We sell patch panels and wall plates to installers of office and data-centre cabling, who now finish shielded links on site with a punch-down tool.
We need a shielded, toolless Cat6a keystone jack: an RJ45 socket that ends a solid-wire cable and snaps into our panels.

1. Volume: 500,000 a year. Works cost: at most 1.60 euro.
2. Panel: opening 14.8 x 19.3 mm in 1.5 mm sheet. The jack enters from behind. Its nose is 14.5 x 16 mm and stands 8 mm ahead of the sheet.
3. It must stay in when a plug is pushed with 40 N, yet come out backward by hand, with at most 15 N on its release and neighbours left in place.
4. Jacks stand at 17 mm pitch: width at most 16.5 mm. Wall boxes limit length to 40 mm. Mass at most 12 g.
5. Plugs to IEC 60603-7 (11.68 x 6.6 mm, eight contacts at 1.02 mm pitch): 750 matings, at least 1 N on each contact, and 76 N pull on a latched plug.
6. Cable: 6 to 8 mm, braided, four pairs of solid 22 to 26 AWG (copper 0.40 to 0.64 mm, 0.9 to 1.5 mm over insulation). It must take a 25 N pull.
7. Wiring needs only a stripper and cutters, with at most 100 N of hand force. It must reopen for rewiring.
8. Category 6A connector limits to 500 MHz: near-end crosstalk loss of 54, 46 and 34 dB at 100, 250 and 500 MHz.
9. Power over Ethernet: 57 V, 1.5 A per contact.
10. Braid, plug shell and metal panel must be connected without a separate earth wire.
11. Indoors, dry, -10 to 60 °C. Plastics to V-0.

We mould, cast, stamp, turn and assemble in house. Suppliers cover plating, circuit boards, springs, machining, sheet metal, overmoulding, fasteners and cable accessories.

---

## Where the forces come from

Pushing eight wires into insulation displacement contacts (IDCs) is the largest load. I allow 260 N in all, still to be measured. The plug's pull is 76 N, and the cable's 25 N is designed at 30 N.

Sizes run back from the face (y) and up from the cable's axis (z), in mm.

## Closing on eight wires by hand

A loose cap holds the wires. Two jaws, hinged above and below, push it onto the blades. At the end of the stroke each jaw carries 130 N. Its shoulder acts 3.3 mm from the pivot's line, with friction at 7.35 mm, and the fingers act at about 10 mm:

130 x (3.3 + 0.4 x 7.35) / 10 = 81 N.

The cap moves 2.6 mm while the jaws close from 28 degrees. Leverage is poorer early in that stroke, so the hand force depends on where the wires resist most.

| Choice | Taken | Alternative | Why it loses |
|---|---|---|---|
| Driving the cap | two jaws | thumbs alone | 260 N against 100 allowed |
| | | one jaw, same levers | 162 N, and it pushes one side of the cap |
| Shell | cast zinc | plated plastic | 65 N on a stud bearing 1.6 x 0.6 is 68 MPa, above PC-ABS's yield of about 55 |
| | | cast aluminium | lighter, but slower to cast and harder on dies; the price decides |
| Jaw catch | steel clip | hooks cast on a jaw | 0.6 mm of bend in an arm 8 long and 0.8 thick gives 1.5 x 85,000 x 0.8 x 0.6 / 8² = 956 MPa; zinc yields near 220 |
| Main board | across the axis | along the axis | blades would stand up and down, needing two caps |
| Panel latch | moulded with the IDC block | separate steel spring | another piece to make and fit; the price decides |

The cap's opening is 6.2 x 4.8, so four 1.5 mm cores fit side by side. Nips of 0.8 hold even a 0.9 mm core while it is trimmed.

The blades' slots are 0.32 wide, 0.08 less than the thinnest copper.

## Keeping the jaws shut within 16.5 mm

Catches outside the jaws would add width, so the hooks of a 0.3 mm steel clip stand inside the upper jaw's tails. They press outward over two nibs, and must bend 0.6 mm inward to clear them. Pinching two spurs behind the tails frees them. The tails' ramps deflect the hooks on closing, and either jaw may shut first.

A cable tie binds the braid to a saddle on the upper jaw. I allow 0.2 for the braid's thickness: folded back over the largest cable it measures 8 + 2 x 0.2 = 8.4 across. The entry is therefore 8.5; one of 8 would be 0.4 too tight. A 30 N pull along the cable's axis acts 7.9 mm below the pivot and puts about 30 x 7.9 / 14.5 = 16 N on the hooks.

## Eight springs and the crosstalk

The contacts are hairpins of 0.45 x 0.5 phosphor bronze. Beryllium copper would bend further, but costs more. A comb keeps the tips apart and preloads them. I estimate 1.4 N on a normal plug and 1.03 N on the lowest blades.

A contact has up to 24 mm of bronze: 24 x 0.13 / 0.225 = 14 milliohms, or 31 mW at 1.5 A.

Printed capacitors, whose copper isn't drawn here, are to counter the plug's crosstalk in two stages. The first is on a small board inside the contacts' bend, close to the plug. That board is 4.1 long; placed behind the contacts, it would stretch the jack from 36 to 40.1 mm. The second stage is on the main board.

## Holding the plug through a plastic face

The plug's latch catches two shoulders in the face. Two barbs, each 2.0 wide, pass the pull to ledges in the body, overlapping them by 0.57:

76 / (2 x 2.0 x 0.57) = 33 MPa.

The contact holder's feet stand 0.05 above the face's rear wall and keep the barbs from lifting.

## Into the panel and onto earth

A fixed lug hooks the lower edge of the opening. The latch's land stands 0.4 above the upper edge, so it presses the body onto the sheet. Its teeth overlap the sheet by 0.65.

The arm is 1.15 thick and 7.8 wide at its root, and about 10 long: 3 x 2,300 x 0.99 / 10³ = 6.8 N/mm. Releasing it takes up to 1.4 mm at the lip, so under 10 N. Acetal would make a good spring but doesn't reach V-0; polycarbonate does.

Earth runs from braid to upper jaw, clip and body. Two steel leaves join the body to the plug's shell.

## Pieces, materials and processes

| Pieces | Material | Process | What it asks of the shape |
|---|---|---|---|
| Body, two jaws | zinc, nickel plated | hot-chamber die casting | draft; bore cores meeting at the board; jaws parted at their seam |
| Face | PC-ABS V0 | injection moulding | side slides for the barbs |
| IDC block with latch, wire cap | PC V0 | injection moulding | open slots, drafted guides |
| Holder | PBT-GF30 V0, for soldering heat | injection moulding | channel and slots open to the rear |
| Eight spring contacts | phosphor bronze, gold plated | progressive stamping | inside bends of twice the thickness |
| Eight IDCs | phosphor bronze, tinned | progressive stamping | slot 0.8 of the thickness |
| Latch clip, two shield leaves | 301 spring steel, nickel plated | progressive stamping | clip bends of four times the thickness |
| Two boards | FR4 | etched and drilled in panels | outlines that fit the bore and holder |

The boards and a 2.5 mm cable tie of V-0 nylon are bought. The tie is packed loose.

## Order of assembly

1. Solder the contacts to the compensation board in a comb jig, then slide on the holder.
2. Solder the IDCs, then the contacts' tails, into the main board. Push on the IDC block.
3. Tip the face into the body and slide in the shield leaves from behind.
4. Push in the board group until its barbs catch in the body's windows.
5. Put in the cap, loose and unwired; the installer takes it out to wire it. Rivet the clip to the lower jaw.
6. Lay the jaws' studs in their open seats and stake a lip over each.

## Check against the brief

| Need | Verdict |
|---|---|
| 500,000 a year | not shown; all shaped metal and plastic pieces come from dies or moulds, whose cavities and cycle times are still to be set |
| 1.60 euro | still to be costed before release; zinc, phosphor bronze and the moulded latch serve it |
| Panel fit | met: nose 14.5 x 16, 8 ahead of the sheet; body 19.0 high in the 19.3 opening; room of 1.8 for the 1.5 sheet |
| 40 N push on the plug | to be tested; I expect the teeth to keep about 0.45 mm of overlap |
| Release 15 N | met: under 10 N; 17 - 14.8 leaves 2.2 between neighbours |
| Width, length | met: 14.8 of 16.5 and 36 of 40 |
| Mass 12 g | missed: about 17 g, the price of cast zinc. Question to the buyer before release: may it weigh 17 g, or is 12 g worth dearer shells of cast aluminium, whose thin walls, staked lips and riveted pegs would first have to be proved? |
| Plug 11.68 x 6.6 | met: port 11.9 x 6.8, contacts at 1.02 |
| 1 N per contact, 750 matings | to be tested; the estimated 1.03 N leaves little margin: strip 0.01 thinner gives 0.96, so the spring must be stiffened |
| 76 N plug pull | to be tested; 33 MPa at the barbs, but two corners of the face may near yield and need larger radii |
| Cable 6 to 8 mm, 25 N | size not shown: the 8.5 entry leaves only 0.1 beside the largest cable with its braid folded back, 8.4 across by my allowance. Braids must be measured, and the entry widened if they are thicker. The pull is to be tested |
| Wire range | to be tested; 22 AWG copper is twice the slot's width and may set the blades' arms; longer slots would spare them |
| 100 N by hand | to be tested; 81 N at the end of the stroke, possibly more earlier, and bending the hooks comes on top. The whole stroke must be summed, and the grip moved back if it passes 100. No tool but stripper and cutters is called for |
| Reopening | jaws met: cut the tie, pinch the spurs, and the jaws swing 79 and 84 degrees. The pull that frees the cap and eight wires from the blades has yet to be measured, and rewiring takes a new tie |
| Category 6A connector | missed: estimated 50, 42 and 30 dB, about 4 dB short; the capacitors need trimming on measured samples |
| 57 V, 1.5 A | to be tested for heating; contacts stand 0.52 apart, but the spacing of the boards' copper is still to be drawn |
| Earth path | to be tested for resistance |
| -10 to 60 °C, V-0 | moulded plastics V0; forces at both temperatures to be tested |

Other weak spots are known. The body wall, 0.75 less up to 0.09 of draft, is thin for casting, but the nose and the leaf grooves leave no more. A high plug levered upward may bring the contacts near their plastic limit. Whether the wall fills and the contacts spring back has to be worked out before dies are cut. On a rough panel edge the latch may need a finger's help going in.

design.py (build123d, millimetres) builds the pieces and their assembly, and ends with product, the parts list, where each made piece names the folder of its shop programs. Its other words: bodies: what moves as one, the first standing still; joins: how the copies of a body hold; joints: a tree, each at 0 in the pose drawn; after: joints that move first; holds_by: the pair that keeps a setting, or hand, or load; flexible: thin and springy; stops: copies that meet at the end of a range; order: each copy with the way it comes from, and how far; show: about six seconds of the product at work; stands: false if it is held, hung or bolted down; mounted: what a wall, door or bench holds; set: formed after fitting; comes_out: pulls right out; part_of: the larger machine; limbs: a latch, tab or flap that bends as part of its piece; yearly: how many are made in a year; spec: the ratings, loads, sizes and flows of such a product; turn: leaves its place by turning; tools: tool points with their payload.

FILE: design.py
"""Shielded toolless Cat6a keystone jack. The housing's pieces share one origin: on the cable's axis, in the plane of the face."""
from math import copysign, cos, radians, sin, tan

from build123d import *


DRAFT, CORE_DRAFT = 0.5, 1
WALL, PLASTIC, PLAY, SNAP_PLAY = 0.75, 1, 0.05, 0.2
LENGTH = 36

# Keystone face, and RJ45 port to IEC 60603-7
FACE_W, FACE_H, FACE_T, CORNER_R = 14.5, 16, 1.3, 0.5
PORT_W, PORT_H, PORT_FLOOR = 11.9, 6.8, -4.2
PORT_ROOF = PORT_FLOOR + PORT_H
SLOT_W, SLOT_Z, NOTCH_W, NOTCH_Z = 6.3, -6, 4.06, -7.1  # the bar under the notch is 0.9 high
CATCH_Y, STOP_Y, STOP_Z, NOSE_Z = 2.4, 8.6, -2.9, -1.4
PINS_X = [(k - 3.5) * 1.02 for k in range(8)]
COMB_Y, COMB_BACK, COMB_SLOT, FLUTE_D = 9.6, 10.7, 0.6, 0.1
COMB_Z, COMB_TOP, COMB_MOUTH = 0.6, 1.7, 0.75
TAB_Y, TAB_Z, TAB_H, TAB_T, TAB_R = 4.1, 5, 3.4, 1.2, 0.6
KEEL_Z, BARB_Y, BARB_H, BARB_LAND, POST_X, POST_W, HEEL_Y = -6.4, 8.7, 0.6, 0.7, 5.55, 1.1, 4

# Body
BORE_W, BORE_H = FACE_W - 2 * WALL, FACE_H - 2 * WALL
WINDOW_Y, WINDOW_L, WINDOW_H = 12.4, 1.9, 5
EAR_IN, EAR_OUT, EAR_TOP, EAR_FLAT, EAR_FOOT, EAR_R = 5.25, 6.3, 12.2, 1, 14.3, 2.15
EAR_ROOT, ROOT_CHAMFER = 6, 0.4
PANEL_Y, PANEL_T, PANEL_Z = 8, 1.6, 11  # keystone opening of 14.8 x 19.3 in sheet of 1.5
PANEL_BACK, TOOTH_Y = PANEL_Y + PANEL_T, PANEL_Y - SNAP_PLAY
LUG_W, LUG_H, LUG_L = 7, 1.3, 1.8
BAR_Y = 13.4
PIVOT_Y, PIVOT_Z = 15.4, 7.9
STUD_D, STUD_END, SEAT_D, SEAT_X, STAKE_LIP, STAKE_L = 1.6, 5.7, 1.8, 5.55, 0.55, 0.4
WEB_X, WEB_Y, WEB_Z = 4.3, 14, 9.3

# Jaws
JAW_W, JAW_WALL, KNUCKLE_R, GAP, EDGE_R = 14.8, 0.8, 2.3, 0.15, 0.2
JAW_TOP, JAW_BOTTOM, JAW_FRONT = PIVOT_Z + KNUCKLE_R, 10.4, PIVOT_Y - KNUCKLE_R
JAW_IN = JAW_W / 2 - JAW_WALL
CHEEK_IN = JAW_IN - (PIVOT_Z - PLAY) * tan(radians(CORE_DRAFT))
CHEEK_Z, TONGUE_Y, TONGUE_Z = 5.7, 15.8, 2.9
ROOF_Y, ROOF_BEVEL, UPPER_END, LOWER_END, CHAMFER = 17.4, (0.9, 0.4), 30.8, 29, 1.6
SEAM_END, SEAM_R, STEP_Y, STEP_Z, STEP_GAP = 27.2, 3, 28.6, -4, 0.4
TAIL_Y, TAIL_Z, TAIL_LEAD = LOWER_END + 0.1, -6.6, 0.5
CAM_X, CAM_T, CAM_Z, CAM_END = 4.5, 1.1, 0.3, 24
CABLE_D, FLANGE_R, FLANGE_Z, DECK_T = 8.5, 7.4, -1, 1.2  # for cable of 6 to 8 with its braid folded back; the loose tie that binds it is left out
DECK_W, TIE_X, TIE_Y, TIE_W, TIE_L = 14, 5.5, 33.6, 1.1, 2.8
TROUGH_T, TROUGH_END = 0.6, 32.1
GRIP_Y, GRIP_PITCH, GRIP_SPAN, GRIP_SAG, GRIP_W, GRIP_H, GRIPS = 22.2, 1.55, 9, 0.9, 0.6, 0.15, 5
MARK_X, MARK_Y, MARK_L, MARK_W = 5.8, 25, 5, 0.8
SPUR_Y, SPUR_Z, SPUR_ROOT = 34.2, -1.5, 31.6

# The clip of hard stainless strip that latches and earths the jaws, and the nibs on the upper jaw's tails that it catches
CLIP_T, CLIP_R, CLIP_Y, CLIP_END, CLIP_FLOOR = 0.3, 1.2, CAM_END + 0.2, 26.6, JAW_WALL - JAW_BOTTOM
HOOK_X, HOOK_Y, HOOK_Z, HOOK_PRELOAD, HOOK_CATCH = 6.35, 28, -3.2, 0.2, 0.6
TAIL_IN, TAIL_TIP_X = HOOK_X - HOOK_PRELOAD, 6.75
NIB_X, NIB_Z, NIB_LAND = TAIL_IN - HOOK_CATCH, HOOK_Z - GAP, 0.5
FINGER_W, FINGER_BEND, FINGER_Y, FINGER_TIP, FINGER_PRELOAD = 7.8, 23.2, 16.9, (15.9, -8.2), 0.35
PEG_D, PEG_HOLE, PEG_HEAD, PEGS_AT = 1.3, 1.4, (2, 0.4), [(s * 3.5, 25.5) for s in (-1, 1)]

# Shield leaves
LEAF_T, LEAF_W, LEAF_Z, LEAF_R, LEAF_TIP, LEAF_CREST = 0.1, 2.7, -0.6, 0.45, 1.6, (5.65, 3.8)
LEAF_ROOT, LEAF_FOOT, LEAF_PRELOAD, GROOVE_D = 10, 5, 0.2, 0.55
KEEPER_Y, KEEPER_H, KEEPER_T = 2.1, 1.2, (0.5, 0.25)  # the face's rim is too thin for a pocket round a leaf's tip

# Boards, contacts of spring-temper bronze and their holder
BOARD_Y, BOARD_T, TAIL_OUT, PIN_HOLE = 11.6, 1.2, 0.4, 0.8
BOARD_BACK = BOARD_Y + BOARD_T
CONTACT_T, CONTACT_W, CONTACT_R, ROWS_Z = 0.45, 0.5, 0.9, (2.2, 5.2)
JOG_Y, LEG_Z, BEND_Y, BEAM_Z, BEAM_ANGLE, TIP_Y = (8, 10.2), 5.95, 2, 3.65, 23, 10.2
COMP_W, COMP_Y, COMP_END, COMP_T = 9.4, 3.1, 7.2, 0.8
COMP_Z = LEG_Z - CONTACT_T / 2 - COMP_T
HOLDER_Y, CHANNEL_W = 1.8, 8.2
FOOT_IN, FOOT_OUT, FOOT_Z, FOOT_LEAD = COMP_W / 2 + GAP, PORT_W / 2 - PLAY, COMB_TOP + PLAY, 0.6

# Insulation displacement contacts for 22 to 26 AWG, their block and the wire cap
IDC_T, IDC_W, IDC_TAIL, IDC_SLOT, IDC_SLOT_L, IDC_MOUTH, IDC_TIP = 0.4, 1.9, 0.5, 0.32, 3.9, (1.2, 1.1), 20.3
IDC_X, IDC_Z = (-4.15, -1.55, 1.55, 4.15), 3.7  # a pair in each quadrant
IDC_AT = [(x, z) for z in (IDC_Z, -IDC_Z) for x in IDC_X]
BLOCK_Y, BLOCK_END, SNAP_H, SNAP_L, SPINE_W, TOWER_Y, TOWER_Z, FUNNEL = 16, 17.1, 0.4, 4.4, 9.2, 14.8, 2.4, 0.3
BLOCK_W, BLOCK_H = BORE_W - 2 * PLAY, 2 * (EAR_ROOT - PLAY)
CATCH_BACK = WINDOW_Y + WINDOW_L - 2 * PLAY
FRAME_X, FRAME_Z = BLOCK_W / 2 - PLASTIC - PLAY, BLOCK_H / 2 - PLASTIC - PLAY
GUIDE_X, GUIDE_END, GUIDES_H, GUIDE_LEAD = 4.1, 22.7, (1.2, 1.8), 0.4
CAP_W, CAP_H, CAP_END, CAP_R, CAP_OPENING = 12.6, 11.2, 22.8, 1, (6.2, 4.8)
WIRE_W, WIRE_Y, NIP_W, NIP_T, NIP_LEAD = 1.5, 19, 0.8, 1, 0.7  # for cores of 0.9 to 1.5 over the insulation

# Panel latch; its land stands 0.4 above the opening's edge, more than the block's play, so that it presses the body on the panel
LATCH_W, LATCH_ROOT_W, LAND_Z, KNEE_Y, KNEE_Z = 10.3, 7.8, 11.7, 13.9, 10.1
LATCH_ROOT_T, LATCH_ROOT_Z, LATCH_END = 1.15, 10, BLOCK_Y + 1.4
LIP_Y, LIP_Z, LIP_T, LIP_TOP, TOOTH_W, TOOTH_TOP, TOOTH_FLAT = 5.5, 10.4, 0.25, 11.9, 3, 12.35, 0.15
RAMP_BEND = (6.4, 11.75, 5)  # the ramp begins under the swing of the opening's edge, and flattens as the latch bends

FLOOR = JAW_BOTTOM  # height of the cable's axis


def across(y):
    """The plane across the plug's axis at y; its normal points to the front."""
    return Plane.XZ.offset(-y)


def outline(*points):
    """A face through the points (u, v) or (u, v, corner radius)."""
    face = Face(Wire.make_polygon([p[:2] for p in points]))
    face = face if face.normal_at().Z > 0 else Face(Wire.make_polygon([p[:2] for p in points[::-1]]))
    for u, v, r in (p for p in points if len(p) == 3):
        face = face.fillet_2d(r, [face.vertices().sort_by_distance((u, v, 0))[0]])
    return face


def span(u0, u1, v0, v1):
    """A rectangle between its limits."""
    return outline((u0, v0), (u1, v0), (u1, v1), (u0, v1))


def mirrored(half, u=0):
    """A face from its right half, which is given about the line at u."""
    return outline(*[(u + x, *rest) for x, *rest in half], *[(u - x, *rest) for x, *rest in half[::-1]])


def bore_section(play=0):
    """The body's rear bore, which passes between the roots of the four ears."""
    with BuildSketch() as section:
        Rectangle(BORE_W - 2 * play, 2 * (EAR_ROOT - play))
        Rectangle(2 * (EAR_IN - play), BORE_H - 2 * play)
        chamfer(section.vertices().sort_by_distance((0, 0, 0))[:4], ROOT_CHAMFER)
    return section.sketch


def make_body(staked=True):
    top, ear_end, ear_z = FACE_H / 2, PIVOT_Y + EAR_R, PIVOT_Z + EAR_R
    with BuildPart() as body:
        with BuildSketch(across(FACE_T)):
            RectangleRounded(FACE_W, FACE_H, CORNER_R)
        extrude(amount=-TONGUE_Y)
        with BuildSketch(Plane.YZ):  # the side walls end in tongues between the jaws' cheeks
            half = [(0, top), (JAW_FRONT - GAP, top), (JAW_FRONT - GAP, CHEEK_Z - PLAY, 1.2), (TONGUE_Y - GAP, TONGUE_Z - PLAY, 1)]
            add(outline(*half, *[(y, -z, *r) for y, z, *r in half[::-1]]))
        extrude(amount=FACE_W, both=True, mode=Mode.INTERSECT)
        with BuildSketch(Plane.YZ):  # upper ears, which stop the panel, and lower ears
            add(outline((PANEL_Y, EAR_ROOT), (PANEL_Y, PANEL_Z, 0.7), (PANEL_BACK, PANEL_Z), (PANEL_BACK, EAR_TOP, 0.3), (PANEL_BACK + EAR_FLAT, EAR_TOP, 1),
                        (EAR_FOOT, ear_z), (ear_end, ear_z, EAR_R), (ear_end, EAR_ROOT)))
            add(outline((JAW_FRONT - 1, -EAR_ROOT), (JAW_FRONT - 1, -top), (BAR_Y, -top, 0.3), (BAR_Y, -ear_z, 0.2), (ear_end, -ear_z, EAR_R), (ear_end, -EAR_ROOT)))
        extrude(amount=EAR_OUT, both=True)
        with BuildSketch(Plane.XY.offset(top)):  # room for the latch
            add(span(-EAR_IN, EAR_IN, 0, LENGTH))
        extrude(amount=top, taper=-CORE_DRAFT, mode=Mode.SUBTRACT)
        with BuildSketch(Plane.YZ):
            add(span(BLOCK_Y - PLAY, LENGTH, 0, top))
            add(outline((BAR_Y + WALL, -top, 0.3), (LENGTH, -top), (LENGTH, -FACE_H), (BAR_Y + WALL, -FACE_H)))
        extrude(amount=EAR_IN, both=True, mode=Mode.SUBTRACT)
        with BuildSketch(Plane.YZ):  # fixed panel lug and its back stop
            add(outline((TOOTH_Y - LUG_L, -top), (TOOTH_Y - 0.4, -top - LUG_H), (TOOTH_Y, -top - LUG_H), (TOOTH_Y, -top)))
            add(outline((PANEL_BACK, -top), (PANEL_BACK + SNAP_PLAY, -top - LUG_H), (PANEL_BACK + 1, -top - LUG_H), (PANEL_BACK + 1, -top)))
        extrude(amount=LUG_W / 2, both=True)
        with BuildSketch(Plane.YZ.offset(WEB_X), Plane.YZ.offset(-EAR_IN - GAP)):  # webs that carry the cams' thrust past the pivot seats
            for s in (-1, 1):
                add(outline((WEB_Y, s * BORE_H / 2), (ear_end, s * BORE_H / 2), (ear_end, s * WEB_Z, 1.1), (WEB_Y, s * WEB_Z)))
        extrude(amount=EAR_IN + GAP - WEB_X)
        with BuildSketch(across(BOARD_Y)):
            add(bore_section())
        extrude(amount=BOARD_Y - ear_end - 1, taper=-DRAFT, mode=Mode.SUBTRACT)
        with BuildSketch(across(BOARD_Y)):  # front bore: port walls with leaf grooves, ledges under the face's rails and the holder
            add(bore_section())
            for s in (-1, 1):
                add(span(s * PORT_W / 2, s * top, -top, PORT_ROOF), mode=Mode.SUBTRACT)
                add(span(s * SLOT_W / 2, s * top, -top, KEEL_Z), mode=Mode.SUBTRACT)
            with Locations((0, LEAF_Z)):
                Rectangle(PORT_W + 2 * GROOVE_D, LEAF_W + 2 * PLAY)
        extrude(amount=BOARD_Y, taper=-DRAFT, mode=Mode.SUBTRACT)
        with BuildSketch(across(BOARD_Y)):  # the ledges end at the face's barbs
            add(span(-PORT_W / 2, PORT_W / 2, -EAR_ROOT, SLOT_Z + 1))
            add(span(-EAR_IN, EAR_IN, -BORE_H / 2, SLOT_Z))
        extrude(amount=BOARD_Y - BARB_Y + 2 * PLAY, mode=Mode.SUBTRACT)
        with BuildSketch(across(HEEL_Y + GAP)):  # and begin behind its heels
            add(span(-EAR_IN, EAR_IN, -BORE_H / 2, SLOT_Z))
        extrude(amount=HEEL_Y, taper=-DRAFT, mode=Mode.SUBTRACT)
        with BuildSketch(Plane.YZ.offset(FACE_W / 2 - TAB_T - PLAY), Plane.YZ.offset(-FACE_W / 2)):  # tab notches
            with Locations((0, TAB_Z)):
                RectangleRounded(2 * TAB_Y, TAB_H, TAB_R)
        extrude(amount=TAB_T + PLAY, mode=Mode.SUBTRACT)
        with BuildSketch(Plane.YZ.offset(BORE_W / 2), Plane.YZ.offset(-FACE_W / 2)):  # snap windows
            add(span(WINDOW_Y, WINDOW_Y + WINDOW_L, -WINDOW_H / 2, WINDOW_H / 2))
        extrude(amount=WALL, mode=Mode.SUBTRACT)
        front, back = PIVOT_Y - SEAT_D / 2, PIVOT_Y + SEAT_D / 2
        with BuildSketch(Plane.YZ.offset(SEAT_X), Plane.YZ.offset(-EAR_OUT)):  # pivot seats: cast open, then a lip is staked over each stud
            for s in (-1, 1):
                with Locations((PIVOT_Y, s * PIVOT_Z)):
                    Circle(SEAT_D / 2)
                add(span(front + (STAKE_LIP if staked else 0), back, s * PIVOT_Z, s * EAR_TOP))
        extrude(amount=EAR_OUT - SEAT_X, mode=Mode.SUBTRACT)
        with BuildSketch(Plane.YZ):
            for s in (-1, 1):
                add(span(front - (STAKE_L if staked else 0), back, s * WEB_Z, s * EAR_TOP))
        extrude(amount=EAR_OUT, both=True, mode=Mode.SUBTRACT)
    return body.part


def make_face():
    side, post_end = PORT_W / 2 - PLAY, BOARD_Y - LEAF_T - 2 * PLAY
    with BuildPart() as face:
        with BuildSketch(across(0)):
            RectangleRounded(FACE_W, FACE_H, CORNER_R)
        extrude(amount=-FACE_T)
        fillet(face.edges().group_by(Axis.Y)[0], 0.3)
        with BuildSketch(Plane.YZ.offset(FACE_W / 2 - TAB_T), Plane.YZ.offset(-FACE_W / 2)):  # tabs
            low, high = TAB_Z - TAB_H / 2 + PLAY, TAB_Z + TAB_H / 2 - PLAY
            add(outline((FACE_T, low), (TAB_Y - PLAY, low, TAB_R), (TAB_Y - PLAY, high, TAB_R), (FACE_T, high)))
        extrude(amount=TAB_T)
        with BuildSketch(Plane.YZ):  # rails, plug stops and rear wall
            rail_top = PORT_FLOOR + (STOP_Y - FACE_T) * tan(radians(DRAFT))
            add(outline((FACE_T, SLOT_Z), (COMB_BACK, SLOT_Z), (COMB_BACK, COMB_TOP), (COMB_Y, COMB_TOP), (COMB_Y, STOP_Z),
                        (STOP_Y, STOP_Z), (STOP_Y, rail_top), (FACE_T, PORT_FLOOR)))
        extrude(amount=side, both=True)
        with BuildSketch(Plane.YZ):  # heels, keels and barbs, which carry the plug's pull from the shoulders into the body
            add(outline((FACE_T, SLOT_Z), (FACE_T, NOTCH_Z), (CATCH_Y + 0.3, NOTCH_Z), (HEEL_Y, KEEL_Z), (BARB_Y, KEEL_Z), (BARB_Y, KEEL_Z - BARB_H),
                        (BARB_Y + BARB_LAND, KEEL_Z - BARB_H), (COMB_BACK, KEEL_Z + 0.1), (COMB_BACK, SLOT_Z)))
        extrude(amount=EAR_IN - PLAY, both=True)
        with BuildSketch(across(CATCH_Y)):  # room for the plug's latch and nose
            add(span(-SLOT_W / 2, SLOT_W / 2, -FACE_H / 2, NOSE_Z))
        extrude(amount=CATCH_Y - BOARD_Y, taper=-DRAFT, mode=Mode.SUBTRACT)
        with BuildSketch(across(0)):
            add(span(-PORT_W / 2, PORT_W / 2, PORT_FLOOR, PORT_ROOF))
        extrude(amount=-FACE_T, mode=Mode.SUBTRACT)
        with BuildSketch(across(0)):  # the notch leaves the two shoulders that the plug's latch catches behind
            add(span(-SLOT_W / 2, SLOT_W / 2, SLOT_Z, 0))
            add(span(-NOTCH_W / 2, NOTCH_W / 2, NOTCH_Z, 0))
        extrude(amount=-CATCH_Y, mode=Mode.SUBTRACT)
        with BuildSketch(across(COMB_BACK)):  # posts that trap the leaves' feet in front of the board
            for s in (-1, 1):
                add(span(s * (POST_X - POST_W), s * POST_X, LEAF_Z - LEAF_W / 2, LEAF_Z + LEAF_W / 2))
        extrude(amount=COMB_BACK - post_end)
        with BuildSketch(Plane.XY.offset(LEAF_Z)):  # keepers that hold the leaves' tips in their grooves, out of the plug's way
            for s in (-1, 1):
                wall = s * PORT_W / 2
                add(outline((wall, FACE_T), (wall + s * KEEPER_T[0], FACE_T), (wall + s * KEEPER_T[1], KEEPER_Y), (wall, KEEPER_Y)))
        extrude(amount=KEEPER_H / 2, both=True)
        with BuildSketch(across(COMB_Y)):  # the leaves slide in past the wall, along the body's grooves
            for s in (-1, 1):
                add(span(s * POST_X, s * PORT_W, LEAF_Z - LEAF_W / 2 - GAP, COMB_TOP))
        extrude(amount=COMB_Y - COMB_BACK, mode=Mode.SUBTRACT)
        with BuildSketch(across(COMB_Y)):  # comb that keeps the contacts' tips apart over their whole lift; they rest on its floor, preloaded
            for x in PINS_X:
                add(mirrored([(COMB_SLOT / 2, COMB_Z), (COMB_SLOT / 2, COMB_TOP - 0.25), (COMB_MOUTH / 2, COMB_TOP)], x))
        extrude(amount=COMB_Y - COMB_BACK, mode=Mode.SUBTRACT)
        with BuildSketch(across(COMB_Y)):  # its slots run on down the wall as flutes
            for x in PINS_X:
                add(span(x - COMB_SLOT / 2, x + COMB_SLOT / 2, STOP_Z, COMB_Z))
        extrude(amount=-FLUTE_D, mode=Mode.SUBTRACT)
    return face.part


def lean(depth):
    return abs(depth) * tan(radians(DRAFT))


def jaw_blank(seam, height, profile, soft_from=0):
    """A solid of that side profile, drafted away from the seam, with soft edges behind soft_from."""
    with BuildPart() as blank:
        with BuildSketch(Plane.XY.offset(seam)):
            add(span(-JAW_W / 2, JAW_W / 2, 0, LENGTH))
        extrude(amount=1.1 * height, taper=DRAFT)
        with BuildSketch(Plane.YZ):
            add(outline(*profile))
        extrude(amount=JAW_W, both=True, mode=Mode.INTERSECT)
        fillet([e for e in blank.edges() if abs(e.center().X) > JAW_IN and abs(e.center().Z - seam) > PLAY and e.center().Y > soft_from], EDGE_R)
    return blank.part


def jaw_room(end, height):
    """The hollow of a jaw that rises from the seam, less the two cams that push the wire cap."""
    with BuildPart() as room:
        with BuildSketch(Plane.XY.offset(PLAY)):
            add(span(-JAW_IN, JAW_IN, JAW_FRONT - 1, end - JAW_WALL))
        extrude(amount=height - JAW_WALL - PLAY, taper=CORE_DRAFT)
        chamfer(room.edges().filter_by(Axis.X).group_by(Axis.Z)[-1].sort_by(Axis.Y)[-1], CHAMFER - JAW_WALL / 2)
        fillet([e for e in room.edges() if e.center().Z > 1 and e.center().Y > PIVOT_Y], 0.4)
        with BuildSketch(Plane.XY.offset(height)):  # each cam is a shoulder on a side wall
            for s in (-1, 1):
                add(outline((s * CAM_X, CAP_END - PLAY), (s * JAW_W / 2, CAP_END - PLAY), (s * JAW_W / 2, CAM_END), (s * JAW_IN, CAM_END), (s * CAM_X, CAP_END + CAM_T)))
        extrude(amount=CAM_Z - height, taper=CORE_DRAFT, mode=Mode.SUBTRACT)
        with BuildSketch(Plane.YZ):  # the roof begins behind the ears
            add(outline((0, PIVOT_Z), (ROOF_Y, PIVOT_Z), (ROOF_Y, height - ROOF_BEVEL[1]), (ROOF_Y + 2 * ROOF_BEVEL[0], height + ROOF_BEVEL[1]), (0, height + ROOF_BEVEL[1])))
        extrude(amount=CHEEK_IN, both=True)
        with Locations(*[Location((s * (STUD_END + 1), PIVOT_Y, PIVOT_Z), (0, 90, 0)) for s in (-1, 1)]):  # pivot studs
            Cylinder(STUD_D / 2, 2, mode=Mode.SUBTRACT)
    return room.part


def cheek(s):
    """A jaw's front edge from the seam to the knuckle; s is 1 above the seam and -1 below."""
    return [(TONGUE_Y, s * PLAY), (TONGUE_Y, s * TONGUE_Z, 1.1), (JAW_FRONT, s * CHEEK_Z, 1.1), (JAW_FRONT, s * JAW_TOP, KNUCKLE_R)]

def make_upper_jaw():
    flange_y, step_z = LENGTH - JAW_WALL, STEP_Z + STEP_GAP
    with BuildPart() as room:
        add(jaw_room(UPPER_END, JAW_TOP))
        with BuildSketch(Plane.XY.offset(PLAY)):  # posts that root the tails
            for s in (-1, 1):
                add(span(s * NIB_X, s * JAW_W, TAIL_Y, LENGTH))
        extrude(amount=JAW_TOP, taper=-DRAFT, mode=Mode.SUBTRACT)
    with BuildPart() as jaw:
        add(jaw_blank(PLAY, JAW_TOP, [*cheek(1), (UPPER_END - CHAMFER, JAW_TOP, 0.5), (UPPER_END - lean(JAW_TOP), JAW_TOP - CHAMFER, 1), (UPPER_END, PLAY)]))
        add(jaw_blank(PLAY, TAIL_Z, [(UPPER_END, PLAY), (UPPER_END - lean(TAIL_Z), TAIL_Z, 0.7), (TAIL_Y + TAIL_LEAD, TAIL_Z, 0.3), (TAIL_Y, step_z),
                                     (CAM_END, step_z), (CAM_END, PLAY)], TAIL_Y))
        with BuildSketch(Plane.YZ):  # the tails wrap the lower jaw's corner, outside its swing, so that either jaw may shut first
            add(outline((0, PLAY), (SEAM_END + GAP, PLAY, SEAM_R), (STEP_Y + GAP, STEP_Z), (0, STEP_Z)))
        extrude(amount=JAW_W, both=True, mode=Mode.SUBTRACT)
        add(room.part, mode=Mode.SUBTRACT)
        with BuildSketch(Plane.XY.offset(PLAY)):  # only the two tails reach below the seam
            add(span(-JAW_IN, JAW_IN, 0, TAIL_Y))
        extrude(amount=TAIL_Z - 1, taper=-DRAFT, mode=Mode.SUBTRACT)
        with BuildSketch(across(LENGTH)):  # inside each a ramp leads to a nib, whose top is raked toward the tail
            add(mirrored([(TAIL_IN, PLAY), (TAIL_IN, NIB_Z - PLAY), (NIB_X, NIB_Z), (NIB_X, NIB_Z - NIB_LAND), (TAIL_TIP_X, TAIL_Z)]))
        extrude(amount=LENGTH - SEAM_END, mode=Mode.SUBTRACT)
        with BuildSketch(Plane.XY.offset(PLAY)):  # flange that keeps the cable tie on
            add(span(-JAW_W, JAW_W, flange_y - 0.1, LENGTH))
        flange = extrude(amount=FLANGE_R, taper=DRAFT, mode=Mode.PRIVATE)
        with BuildSketch(across(LENGTH)):
            with Locations((0, FLANGE_Z)):
                Circle(FLANGE_R)
        add(flange & extrude(amount=2, mode=Mode.PRIVATE))
        with BuildSketch(Plane.XY.offset(PLAY)):  # deck beside the saddle
            add(span(-DECK_W / 2, DECK_W / 2, UPPER_END - 0.2, flange_y))
        extrude(amount=DECK_T)
        with BuildSketch(across(UPPER_END - 0.2)):  # saddle, into which the tie presses the cable's braid
            Circle(CABLE_D / 2 + JAW_WALL)
            add(span(-JAW_W, JAW_W, PLAY, JAW_W), mode=Mode.INTERSECT)
        extrude(amount=UPPER_END - 0.4 - flange_y)
        with BuildSketch(across(LENGTH)):
            Circle(CABLE_D / 2)
        extrude(amount=LENGTH - LOWER_END, mode=Mode.SUBTRACT)
        with BuildSketch():  # slots for a 2.5 cable tie, which passes inside the clip's spurs
            with Locations(*[(s * TIE_X, TIE_Y) for s in (-1, 1)]):
                RectangleRounded(TIE_W, TIE_L, 0.4)
        extrude(amount=2 * DECK_T, mode=Mode.SUBTRACT)
        with BuildSketch(Plane.XY.offset(JAW_TOP)):  # grip ribs
            for k in range(GRIPS):
                y = GRIP_Y + k * GRIP_PITCH
                SlotArc(Edge.make_three_point_arc((-GRIP_SPAN / 2, y), (0, y - GRIP_SAG), (GRIP_SPAN / 2, y)), GRIP_W)
        extrude(amount=GRIP_H)
        with BuildSketch(Plane.XY.offset(JAW_TOP)):
            with Locations((-MARK_X, MARK_Y), (MARK_X, MARK_Y)):
                SlotOverall(MARK_L, MARK_W, rotation=90)
        extrude(amount=-GRIP_H, mode=Mode.SUBTRACT)
    return jaw.part


def make_lower_jaw(staked=True):
    trough_r, wall_y = CABLE_D / 2 + TROUGH_T, LOWER_END - JAW_WALL
    with BuildPart() as trough:  # closes the shield round the cable, and stops the clip's hooks before they take a set
        with BuildSketch(Plane.XY.offset(-PLAY)):
            add(span(-JAW_IN, JAW_IN, wall_y, TROUGH_END))
        extrude(amount=-JAW_BOTTOM, taper=DRAFT)
        with BuildSketch(across(LENGTH)):
            Circle(trough_r)
        extrude(amount=LENGTH, mode=Mode.INTERSECT)
        with BuildSketch(Plane.XY.offset(-PLAY)):
            add(span(-trough_r, trough_r, wall_y, LOWER_END))
        extrude(amount=STEP_Z, taper=-DRAFT)
    with BuildPart() as jaw:
        add(jaw_blank(-PLAY, -JAW_BOTTOM, [*cheek(-1), (ROOF_Y - 1, -JAW_TOP), (ROOF_Y + 0.3, -JAW_BOTTOM), (LOWER_END - CHAMFER, -JAW_BOTTOM, 0.5),
                                           (LOWER_END - lean(JAW_BOTTOM), CHAMFER - JAW_BOTTOM, 1), (LOWER_END, STEP_Z), (STEP_Y, STEP_Z), (SEAM_END, -PLAY, SEAM_R)]))
        add(jaw_room(LOWER_END, JAW_BOTTOM).rotate(Axis.Y, 180), mode=Mode.SUBTRACT)
        with BuildSketch(Plane.XY.offset(-PLAY)):  # the hooks pass over the rear wall
            add(span(-JAW_IN, JAW_IN, SEAM_END, LENGTH))
        extrude(amount=STEP_Z + PLAY, taper=CORE_DRAFT, mode=Mode.SUBTRACT)
        add(trough.part)
        with BuildSketch(across(LENGTH)):
            Circle(CABLE_D / 2)
        extrude(amount=LENGTH - SEAM_END, mode=Mode.SUBTRACT)
        with BuildSketch(Plane.XY.offset(CLIP_FLOOR)), Locations(*PEGS_AT):  # pegs, riveted over the clip
            Circle(PEG_D / 2)
        extrude(amount=CLIP_T + PEG_HEAD[1] * ((PEG_HEAD[0] / PEG_D) ** 2 if not staked else 1))
        if staked:
            with BuildSketch(Plane.XY.offset(CLIP_FLOOR + CLIP_T)), Locations(*PEGS_AT):
                Circle(PEG_HEAD[0] / 2)
            extrude(amount=PEG_HEAD[1])
    return jaw.part


def strip(points, thickness, radius, width):
    """A strip along a middle line in the XY plane, bent at that inside radius."""
    with BuildPart() as piece:
        with BuildSketch():
            with BuildLine():
                FilletPolyline(*points, radius=radius + thickness / 2)
            trace(line_width=thickness)
        extrude(amount=width / 2, both=True)
    return piece.part


def hook_line():
    """The clip's middle line as (x, z), from its centre to the top of a hook."""
    return [(0, CLIP_FLOOR + CLIP_T / 2), (HOOK_X - CLIP_T / 2, CLIP_FLOOR + CLIP_T / 2), (HOOK_X - CLIP_T / 2, SPUR_Z)]


def hook_outline():
    """A hook as (y, z), from the back of its foot to the front. Its level edge lies over a nib however the jaws rock, and its front leans on the cam."""
    return [(CLIP_END, CLIP_FLOOR + CLIP_R + 2 * CLIP_T, 1), (HOOK_Y, HOOK_Z, 1), (SPUR_ROOT, HOOK_Z, 0.5), (SPUR_Y, SPUR_Z, 0.25), (CAM_END + PLAY, SPUR_Z, 0.4)]


def finger_line():
    """The earth finger's free middle line as (y, z); it presses on the body's underside and screens the gap there."""
    return [(CLIP_Y, CLIP_FLOOR + CLIP_T / 2), (FINGER_BEND, CLIP_FLOOR + CLIP_T / 2), (FINGER_Y, FINGER_PRELOAD - FACE_H / 2 - CLIP_T / 2), FINGER_TIP]


def make_clip():
    """Its two hooks press outward on the upper jaw's tails and catch on their nibs; pinching the spurs frees them."""
    with BuildPart() as clip:
        add(across(SEAM_END) * strip([(-x, z) for x, z in hook_line()[:0:-1]] + hook_line()[1:], CLIP_T, CLIP_R, LENGTH))
        with BuildSketch(Plane.YZ):
            add(outline((CLIP_END, CLIP_FLOOR), *hook_outline(), (CLIP_Y, hook_outline()[0][1]), (CLIP_Y, CLIP_FLOOR)))
        extrude(amount=JAW_W, both=True, mode=Mode.INTERSECT)
        add(Plane.YZ * strip(finger_line(), CLIP_T, CLIP_R, FINGER_W))
        with BuildSketch(Plane.XY.offset(CLIP_FLOOR)), Locations(*PEGS_AT):
            Circle(PEG_HOLE / 2)
        extrude(amount=CLIP_T, mode=Mode.SUBTRACT)
    return clip.part


def leaf_line():
    """The shield leaf's middle line in plan, from its foot to its tip."""
    wall, foot = PORT_W / 2 + GROOVE_D - LEAF_T / 2, BOARD_Y - LEAF_T / 2
    return [(LEAF_FOOT, foot), (wall, foot), (wall, LEAF_ROOT), LEAF_CREST, (wall + LEAF_PRELOAD, LEAF_TIP)]


def make_leaf():
    return strip(leaf_line(), LEAF_T, LEAF_R, LEAF_W)


def contact_line(row):
    """A spring contact's free middle line as (y, z), from its tail to its tip. Mated, it lies at 15 degrees and presses with 1.4 N; the two rows part behind the compensation board."""
    return [(BOARD_BACK + TAIL_OUT, ROWS_Z[row]), (JOG_Y[1], ROWS_Z[row]), (JOG_Y[0], LEG_Z), (BEND_Y, LEG_Z), (BEND_Y, BEAM_Z),
            (TIP_Y, BEAM_Z - (TIP_Y - BEND_Y) * tan(radians(BEAM_ANGLE)))]


def make_low_contact():
    return strip(contact_line(0), CONTACT_T, CONTACT_R, CONTACT_W)


def make_high_contact():
    return strip(contact_line(1), CONTACT_T, CONTACT_R, CONTACT_W)


def make_holder():
    with BuildPart() as holder:
        with BuildSketch(across(BOARD_Y)):  # its skids ride on the body's ledges and roof the port
            add(bore_section(PLAY))
            add(span(-BORE_W, BORE_W, -BORE_H, PORT_ROOF), mode=Mode.SUBTRACT)
        extrude(amount=BOARD_Y - HOLDER_Y, taper=DRAFT)
        with BuildSketch(Plane.YZ.offset(FOOT_IN), Plane.YZ.offset(-FOOT_OUT)):  # feet over the face's rear wall lock its barbs behind the ledges
            add(outline((COMB_Y - FOOT_LEAD, PORT_ROOF + GAP), (COMB_Y, FOOT_Z + lean(BOARD_Y - COMB_Y), 0.5), (BOARD_Y, FOOT_Z), (BOARD_Y, PORT_ROOF + GAP)))
        extrude(amount=FOOT_OUT - FOOT_IN)
        with BuildSketch(across(TAB_Y)):  # room for the face's tabs
            for s in (-1, 1):
                add(span(s * PORT_W / 2, s * BORE_W, 0, BORE_H))
        extrude(amount=TAB_Y, mode=Mode.SUBTRACT)
        with BuildSketch(across(HOLDER_Y)):  # its roof backs the contacts' legs
            add(span(-CHANNEL_W / 2, CHANNEL_W / 2, 0, LEG_Z + CONTACT_T / 2))
        extrude(amount=HOLDER_Y - BOARD_Y, taper=-DRAFT, mode=Mode.SUBTRACT)
        with BuildSketch(across(COMP_Y - PLAY)):  # slots for the compensation board
            add(span(-COMP_W / 2 - PLAY, COMP_W / 2 + PLAY, COMP_Z - PLAY, COMP_Z + COMP_T + PLAY))
        extrude(amount=COMP_Y - PLAY - BOARD_Y, taper=-DRAFT, mode=Mode.SUBTRACT)
        with BuildSketch(across(BOARD_Y)):  # room for the blades' soldered tails
            add(span(-COMP_W / 2 - GAP, COMP_W / 2 + GAP, 0, COMP_Z + GAP))
        extrude(amount=2 * TAIL_OUT, mode=Mode.SUBTRACT)
    return holder.part


def make_compensation():
    """The small board in the contacts' bend. All eight are soldered to it in a comb jig; it then holds them in line, and its plates work against the plug's crosstalk."""
    with BuildPart() as board:
        with BuildSketch():
            add(span(-COMP_W / 2, COMP_W / 2, COMP_Y, COMP_END))
        extrude(amount=COMP_T)
    return board.part


def board_corners():
    """The board's outline: the bore's section with cut corners."""
    w, h = BORE_W / 2 - 2 * PLAY, BORE_H / 2 - 2 * PLAY
    cut = w + h - (EAR_IN + EAR_ROOT + ROOT_CHAMFER - 3 * PLAY)
    return [(w, h - cut), (w - cut, h), (cut - w, h), (-w, h - cut), (-w, cut - h), (cut - w, -h), (w - cut, -h), (w, cut - h)]


def make_board():
    with BuildPart() as board:
        with BuildSketch():
            add(outline(*board_corners()))
            with Locations(*[(x, ROWS_Z[k % 2]) for k, x in enumerate(PINS_X)], *IDC_AT):
                Circle(PIN_HOLE / 2, mode=Mode.SUBTRACT)
        extrude(amount=BOARD_T)
    return board.part


def idc_half():
    """One side of the blade, from its tail to the root of its slot; y = 0 is the shoulder that stands on the board."""
    tip, tail = IDC_TIP - BOARD_BACK, -BOARD_T - TAIL_OUT
    return [(IDC_TAIL / 2, tail, 0.2), (IDC_TAIL / 2, 0, 0.1), (IDC_W / 2, 0, 0.2), (IDC_W / 2, tip, 0.3), (IDC_MOUTH[0] / 2, tip), (IDC_SLOT / 2, tip - IDC_MOUTH[1]), (IDC_SLOT / 2, tip - IDC_SLOT_L)]


def make_idc():
    with BuildPart() as idc:
        with BuildSketch():
            add(mirrored(idc_half()))
            with Locations((0, idc_half()[-1][1])):
                Circle(IDC_SLOT / 2, mode=Mode.SUBTRACT)
        extrude(amount=IDC_T / 2, both=True)
    return idc.part


def latch_plan():
    """The latch's sides: behind the panel they narrow, to pass between the body's webs."""
    side = [(LATCH_W / 2, LIP_Y), (LATCH_W / 2 - PLAY, PANEL_BACK), (WEB_X - GAP, WEB_Y - 2), (LATCH_ROOT_W / 2, LATCH_END)]
    return extrude(mirrored(side), amount=FACE_H, mode=Mode.PRIVATE)


def make_block():
    with BuildPart() as block:
        with BuildSketch(Plane.YZ):  # keystone latch; a high arm on a stout post keeps a pull on the jack from drawing its teeth down
            add(outline((LATCH_END, BLOCK_H / 2), (LATCH_END, LATCH_ROOT_Z, 1.4), (KNEE_Y, KNEE_Z, 2), (PANEL_BACK, LAND_Z), (TOOTH_Y, LAND_Z), (TOOTH_Y, TOOTH_TOP),
                        (TOOTH_Y - TOOTH_FLAT, TOOTH_TOP), RAMP_BEND, (LIP_Y, LIP_Z + LIP_T), (LIP_Y, LIP_Z), (PANEL_BACK + 0.7, LIP_Z - PLAY),
                        (KNEE_Y - GAP, KNEE_Z - LATCH_ROOT_T + PLAY, 3), (BLOCK_Y, LATCH_ROOT_Z - LATCH_ROOT_T, 0.5), (BLOCK_Y, BLOCK_H / 2)))
        extrude(amount=LATCH_W, both=True)
        add(latch_plan(), mode=Mode.INTERSECT)
        with BuildSketch(across(PANEL_Y)):  # thumb notch between its two teeth
            add(span(TOOTH_W - LATCH_W / 2, LATCH_W / 2 - TOOTH_W, LIP_TOP, FACE_H))
        extrude(amount=PANEL_Y, mode=Mode.SUBTRACT)
        with BuildSketch(across(BLOCK_Y)):  # springy frame that traps the board
            Rectangle(BLOCK_W, BLOCK_H)
        extrude(amount=BLOCK_Y - BOARD_BACK, taper=DRAFT)
        with BuildSketch(across(BOARD_BACK)):
            Rectangle(2 * FRAME_X, 2 * FRAME_Z)
        extrude(amount=BOARD_BACK - BLOCK_Y, taper=DRAFT, mode=Mode.SUBTRACT)
        with BuildSketch(across(CATCH_BACK)):  # only two spines join it to the floor
            for s in (-1, 1):
                add(span(s * SPINE_W / 2, s * BLOCK_W, -BLOCK_H / 2, BLOCK_H / 2))
        extrude(amount=CATCH_BACK - BLOCK_Y, mode=Mode.SUBTRACT)
        with BuildSketch():  # lead-ins for the jaws' cheeks
            for s in (-1, 1):
                add(outline((s * (BLOCK_W / 2 - 0.3), CATCH_BACK), (s * BLOCK_W / 2, CATCH_BACK), (s * BLOCK_W / 2, CATCH_BACK - 0.4)))
        extrude(amount=BLOCK_H, both=True, mode=Mode.SUBTRACT)
        with BuildSketch(across(BLOCK_Y)):
            Rectangle(2 * (FRAME_X - GAP), 2 * (FRAME_Z - GAP))
            Rectangle(SPINE_W, BLOCK_H)
        extrude(amount=BLOCK_Y - BLOCK_END)
        with BuildSketch(across(BOARD_BACK)):  # room for the contacts' tails
            add(span(-CHANNEL_W / 2, CHANNEL_W / 2, 0, BLOCK_H / 2))
        extrude(amount=-2 * TAIL_OUT, mode=Mode.SUBTRACT)
        with BuildSketch(across(BLOCK_Y)):  # towers that brace the blades
            Rectangle(SPINE_W, BLOCK_H - PLASTIC)
            Rectangle(SPINE_W, 2 * TOWER_Z, mode=Mode.SUBTRACT)
        extrude(amount=BLOCK_Y - TOWER_Y)
        slot = IDC_T / 2 + PLAY
        for x, z in IDC_AT:  # slots, with funnels that find the blades; the outer ones are open at the side
            with BuildSketch(Plane.YZ.offset(x - copysign(IDC_W / 2 + PLAY, x))):
                add(outline((BLOCK_END, z - slot), (TOWER_Y + 2 * FUNNEL, z - slot), (TOWER_Y, z - slot - FUNNEL),
                            (TOWER_Y, z + slot + FUNNEL), (TOWER_Y + 2 * FUNNEL, z + slot), (BLOCK_END, z + slot)))
            extrude(amount=copysign(IDC_W + 2 * PLAY + (GAP if abs(x) == IDC_X[-1] else 0), x), mode=Mode.SUBTRACT)
        with BuildSketch():  # barbs in the body's windows
            for s in (-1, 1):
                root, crest = s * (BLOCK_W / 2 - PLAY), s * (BLOCK_W / 2 + SNAP_H)
                add(outline((root, BOARD_BACK), (crest, CATCH_BACK - 0.4), (crest, CATCH_BACK), (root - s * 0.5, CATCH_BACK)))
        extrude(amount=SNAP_L / 2, both=True)
        with BuildSketch(across(BLOCK_END)):  # guides of two widths key the cap
            for s, h in zip((-1, 1), GUIDES_H):
                add(span(s * GUIDE_X, s * (FRAME_X - GAP), -h / 2, h / 2))
        extrude(amount=BLOCK_END - GUIDE_END, taper=DRAFT)
        chamfer([e for e in block.edges().group_by(Axis.Y)[-1] if abs(e.center().X) < FRAME_X - 2 * GAP], GUIDE_LEAD)
    return block.part


def make_cap():
    with BuildPart() as cap:
        with BuildSketch(across(WIRE_Y)):
            RectangleRounded(CAP_W, CAP_H, 0.6)
        extrude(amount=WIRE_Y - CAP_END, taper=DRAFT)
        with BuildSketch(Plane.YZ):  # round edges for the jaws' cams to slide on
            add(outline((0, -CAP_H / 2), (CAP_END, -CAP_H / 2, CAP_R), (CAP_END, CAP_H / 2, CAP_R), (0, CAP_H / 2)))
        extrude(amount=CAP_W, both=True, mode=Mode.INTERSECT)
        with BuildSketch(across(WIRE_Y)):  # two rows of wire slots
            RectangleRounded(CAP_W, CAP_H, 0.6)
            Rectangle(CAP_W, CAP_OPENING[1], mode=Mode.SUBTRACT)
        extrude(amount=WIRE_Y - BLOCK_END)
        with BuildSketch():  # their V floors centre a thin wire on its blade
            for x in IDC_X:
                add(mirrored([(WIRE_W / 2 + GAP, BLOCK_END), (WIRE_W / 2, BLOCK_END + 0.4), (WIRE_W / 2, WIRE_Y - 0.4), (NIP_W / 2, WIRE_Y)], x))
        extrude(amount=CAP_H / 2 - NIP_T, both=True, mode=Mode.SUBTRACT)
        with BuildSketch():  # beyond the blade each narrows to a nip, which grips the wire's end while it is trimmed
            for x in IDC_X:
                add(mirrored([(WIRE_W / 2 + GAP, BLOCK_END), (NIP_W / 2, BLOCK_END + NIP_LEAD), (NIP_W / 2, WIRE_Y)], x))
        extrude(amount=CAP_H, both=True, mode=Mode.SUBTRACT)
        for at in IDC_AT:  # blind pockets for the blades, with wide mouths
            for y, room in ((BLOCK_END, (0.25, 0.4)), (IDC_TIP + 0.3, (0.15, 0.15))):
                with BuildSketch(across(y)), Locations(at):
                    Rectangle(IDC_W + room[0], IDC_T + room[1])
            loft(ruled=True, mode=Mode.SUBTRACT)
        with BuildSketch(across(WIRE_Y)):  # opening for the four pairs, and notches for the guides
            RectangleRounded(*CAP_OPENING, 1)
            for s, h in zip((-1, 1), GUIDES_H):
                add(span(s * (GUIDE_X - 2 * PLAY), s * CAP_W, -h / 2 - 2 * PLAY, h / 2 + 2 * PLAY))
        extrude(amount=WIRE_Y - CAP_END, taper=-DRAFT, mode=Mode.SUBTRACT)
    return cap.part


if __name__ == "__main__":
    home = Location((0, 0, FLOOR))
    leaf, idc, low, high = make_leaf(), make_idc(), make_low_contact(), make_high_contact()
    assembly = Compound(children=[
        home * make_body(),  # Body-1
        home * make_face(),  # Face-1
        *[Location((0, 0, FLOOR + LEAF_Z), (0, turn, 0)) * leaf for turn in (0, 180)],  # Shield spring
        home * make_holder(),  # Holder-1
        Location((0, 0, FLOOR + COMP_Z)) * make_compensation(),  # Compensation board-1
        *[home * Plane.YZ.offset(x).location * low for x in PINS_X[::2]],  # Low contact
        *[home * Plane.YZ.offset(x).location * high for x in PINS_X[1::2]],  # High contact
        home * across(BOARD_BACK).location * make_board(),  # Board-1
        *[Location((x, BOARD_BACK, FLOOR + z)) * idc for x, z in IDC_AT],  # IDC contact
        home * make_block(),  # IDC block-1
        home * make_cap(),  # Wire cap-1
        home * make_lower_jaw(),  # Lower jaw-1
        home * make_clip(),  # Latch clip-1
        home * make_upper_jaw(),  # Upper jaw-1
    ])

def cap_stroke(angle):
    """How far the cap stands off its seat while the cams, opened by that angle, bear on its round edges: 2.6 at CAM_ANGLE."""
    reach, arm = CAP_END - CAP_R - PIVOT_Y, PIVOT_Z - CAP_H / 2 + CAP_R
    return round((reach + arm * sin(radians(angle))) / cos(radians(angle)) - reach, 2)


CONTACTS = [f"{row} contact-{k}" for row in ("Low", "High") for k in range(1, 5)]
IDCS = [f"IDC contact-{k}" for k in range(1, 9)]
UPPER_OPEN, LOWER_OPEN, CAM_ANGLE, HOOK_OPEN, LATCH_DOWN, CAP_OUT = 79, 84, 28, 8, 10, 10
HOOKS, HOOK_ROOT = {"left hook": -1, "right hook": 1}, CLIP_R + CLIP_T
UNHOOKED = dict.fromkeys(HOOKS, HOOK_OPEN)

product = {
    "name": "Shielded toolless Cat6a keystone jack",
    "yearly": 500000,
    "pieces": {
        "Body": {"folder": "body", "material": "zinc", "finish": "nickel", "set": True},
        "Face": {"folder": "face", "material": "PC-ABS V0", "finish": "#f5373a plastic"},
        "Shield spring": {"folder": "shield_spring", "material": "stainless spring steel 301", "finish": "nickel", "flexible": True},
        "Holder": {"folder": "holder", "material": "PBT-GF30 V0", "finish": "white plastic"},
        "Compensation board": {"folder": "compensation_board", "material": "FR4", "finish": "green plastic"},
        "Low contact": {"folder": "low_contact", "material": "phosphor bronze", "finish": "gold", "flexible": True},
        "High contact": {"folder": "high_contact", "material": "phosphor bronze", "finish": "gold", "flexible": True},
        "Board": {"folder": "board", "material": "FR4", "finish": "green plastic"},
        "IDC contact": {"folder": "idc_contact", "material": "phosphor bronze", "finish": "tin"},
        "IDC block": {"folder": "idc_block", "material": "PC V0", "finish": "white plastic"},
        "Wire cap": {"folder": "wire_cap", "material": "PC V0", "finish": "white plastic"},
        "Lower jaw": {"folder": "lower_jaw", "material": "zinc", "finish": "nickel", "set": True},
        "Latch clip": {"folder": "latch_clip", "material": "stainless spring steel 301", "finish": "nickel", "flexible": True},
        "Upper jaw": {"folder": "upper_jaw", "material": "zinc", "finish": "nickel"},
    },
    "bodies": {"body": ["Body-1"], "upper jaw": ["Upper jaw-1"], "lower jaw": ["Lower jaw-1", "Latch clip-1"], "cap": ["Wire cap-1"]},
    "joins": [["Face-1", "Body-1", "snap"], ["IDC block-1", "Body-1", "snap"], ["Lower jaw-1", "Latch clip-1", "stake"],
              *[[pin, "Board-1", "solder"] for pin in CONTACTS + IDCS], *[[pin, "Compensation board-1", "solder"] for pin in CONTACTS]],
    # In use both jaws swing together and their cams push the cap home; the hooks hold only shut jaws, and open ones hang free
    "joints": [
        {"name": "upper", "type": "hinge", "on": "body", "moves": "upper jaw", "at": [0, PIVOT_Y, FLOOR + PIVOT_Z], "axis": [1, 0, 0], "range": [0, UPPER_OPEN],
         "after": UNHOOKED, "holds_by": ["left hook", "Upper jaw-1"]},
        {"name": "lower", "type": "hinge", "on": "body", "moves": "lower jaw", "at": [0, PIVOT_Y, FLOOR - PIVOT_Z], "axis": [-1, 0, 0], "range": [0, LOWER_OPEN],
         "after": UNHOOKED, "holds_by": ["right hook", "Upper jaw-1"]},
        {"name": "cap", "type": "slide", "on": "body", "moves": "cap", "at": [0, CAP_END, FLOOR], "axis": [0, 1, 0], "range": [0, CAP_OUT], "comes_out": True,
         "after": {**UNHOOKED, "upper": UPPER_OPEN, "lower": LOWER_OPEN}},
    ],
    "stops": [{"joint": "upper", "at": UPPER_OPEN, "between": ["Upper jaw-1", "Body-1"]}, {"joint": "lower", "at": LOWER_OPEN, "between": ["Lower jaw-1", "Body-1"]},
              {"joint": "cap", "at": 0, "between": ["Wire cap-1", "IDC block-1"]}],
    "limbs": [
        {"name": "latch", "of": "IDC block-1", "box": [[-EAR_IN, 0, FACE_H / 2], [EAR_IN, BLOCK_Y - 0.5, FACE_H]], "at": [0, BLOCK_Y, FLOOR + LATCH_ROOT_Z - LATCH_ROOT_T / 2], "axis": [1, 0, 0], "range": [0, LATCH_DOWN]},
        *[{"name": name, "of": "Latch clip-1", "box": [[s * HOOK_X - HOOK_ROOT, CAM_END, -JAW_BOTTOM], [s * HOOK_X + HOOK_ROOT, LENGTH, 0]],
           "at": [s * (HOOK_X - HOOK_ROOT), CLIP_END, FLOOR + CLIP_FLOOR + CLIP_T / 2], "axis": [0, -s, 0], "range": [0, HOOK_OPEN]} for name, s in HOOKS.items()],
    ],
    # The seats are staked once both jaws lie in them. The cap is packed loose and fitted by the installer
    "order": [
        {"put": ["Body-1"]},
        {"put": ["Face-1"], "from": [0, -1, 0], "travel": 14},
        {"put": ["Shield spring-1", "Shield spring-2"], "from": [0, 1, 0], "travel": 18},
        {"group": "board", "steps": [{"put": ["Board-1"]}, {"put": IDCS, "from": [0, 1, 0], "travel": 5}]},
        {"group": "insert", "steps": [{"put": CONTACTS}, {"put": ["Compensation board-1"], "from": [1, 0, 0], "travel": 12}, {"put": ["Holder-1"], "from": [0, -1, 0], "travel": 12},
                                      {"put": ["@board"], "from": [0, 1, 0], "travel": 5}, {"put": ["IDC block-1"], "from": [0, 1, 0], "travel": 16}]},
        {"put": ["@insert"], "from": [0, 1, 0], "travel": 20},
        {"put": ["Wire cap-1"], "from": [0, 1, 0], "travel": 8},
        {"group": "latching jaw", "steps": [{"put": ["Lower jaw-1"]}, {"put": ["Latch clip-1"], "from": [0, 0, 1], "travel": 12}]},
        {"put": ["@latching jaw"], "from": [0, 0, -1], "travel": 14},
        {"put": ["Upper jaw-1"], "turn": {"at": [0, PIVOT_Y, FLOOR + PIVOT_Z], "axis": [1, 0, 0], "angle": 40}, "from": [0, 0, 1], "travel": 12},
    ],
    "show": [
        {"move": UNHOOKED, "seconds": 0.2}, {"move": {"upper": UPPER_OPEN, "lower": LOWER_OPEN}, "seconds": 1.2}, {"move": {"cap": CAP_OUT}, "seconds": 0.7},
        {"move": {"cap": cap_stroke(CAM_ANGLE)}, "seconds": 0.7}, {"move": {"upper": CAM_ANGLE, "lower": CAM_ANGLE}, "seconds": 0.8},
        *[{"move": {"upper": angle, "lower": angle, "cap": cap_stroke(angle)}, "seconds": 0.4, "steady": True} for angle in (CAM_ANGLE * 2 / 3, CAM_ANGLE / 3, 0)],
        {"move": dict.fromkeys(HOOKS, 0), "seconds": 0.2}, {"move": {"latch": LATCH_DOWN}, "seconds": 0.5}, {"move": {"latch": 0}, "seconds": 0.4},
    ],
    "stands": False, "mounted": ["Body-1"], "part_of": "patch panel",
    "spec": {"size": [LENGTH, JAW_W, JAW_BOTTOM + TOOTH_TOP], "grams": 12,
             "mates": [["Face-1", "RJ45 jack"], ["Body-1", "keystone jack"]],
             "swap": {"pull": [0, 1, 0], "grip": "Upper jaw-1", "release": "latch", "tools": False},  # like any keystone jack it is first tipped off its lug
             "amps": {"Low contact-1": 1.5, "High contact-1": 1.5, "IDC contact-1": 1.5}, "volts": 57, "celsius": [-10, 60],
             "loads": [{"on": "Face-1", "newtons": 76, "way": [0, -1, 0], "at": [0, CATCH_Y, FLOOR + (SLOT_Z + NOTCH_Z) / 2]},  # rated pull on a latched plug
                       {"on": "Upper jaw-1", "newtons": 30, "way": [0, 1, 0], "at": [0, TIE_Y, FLOOR + CABLE_D / 2]},  # pull on the tied cable
                       {"on": "Board-1", "newtons": 260, "way": [0, -1, 0]}]},  # eight wires going into their slots
}
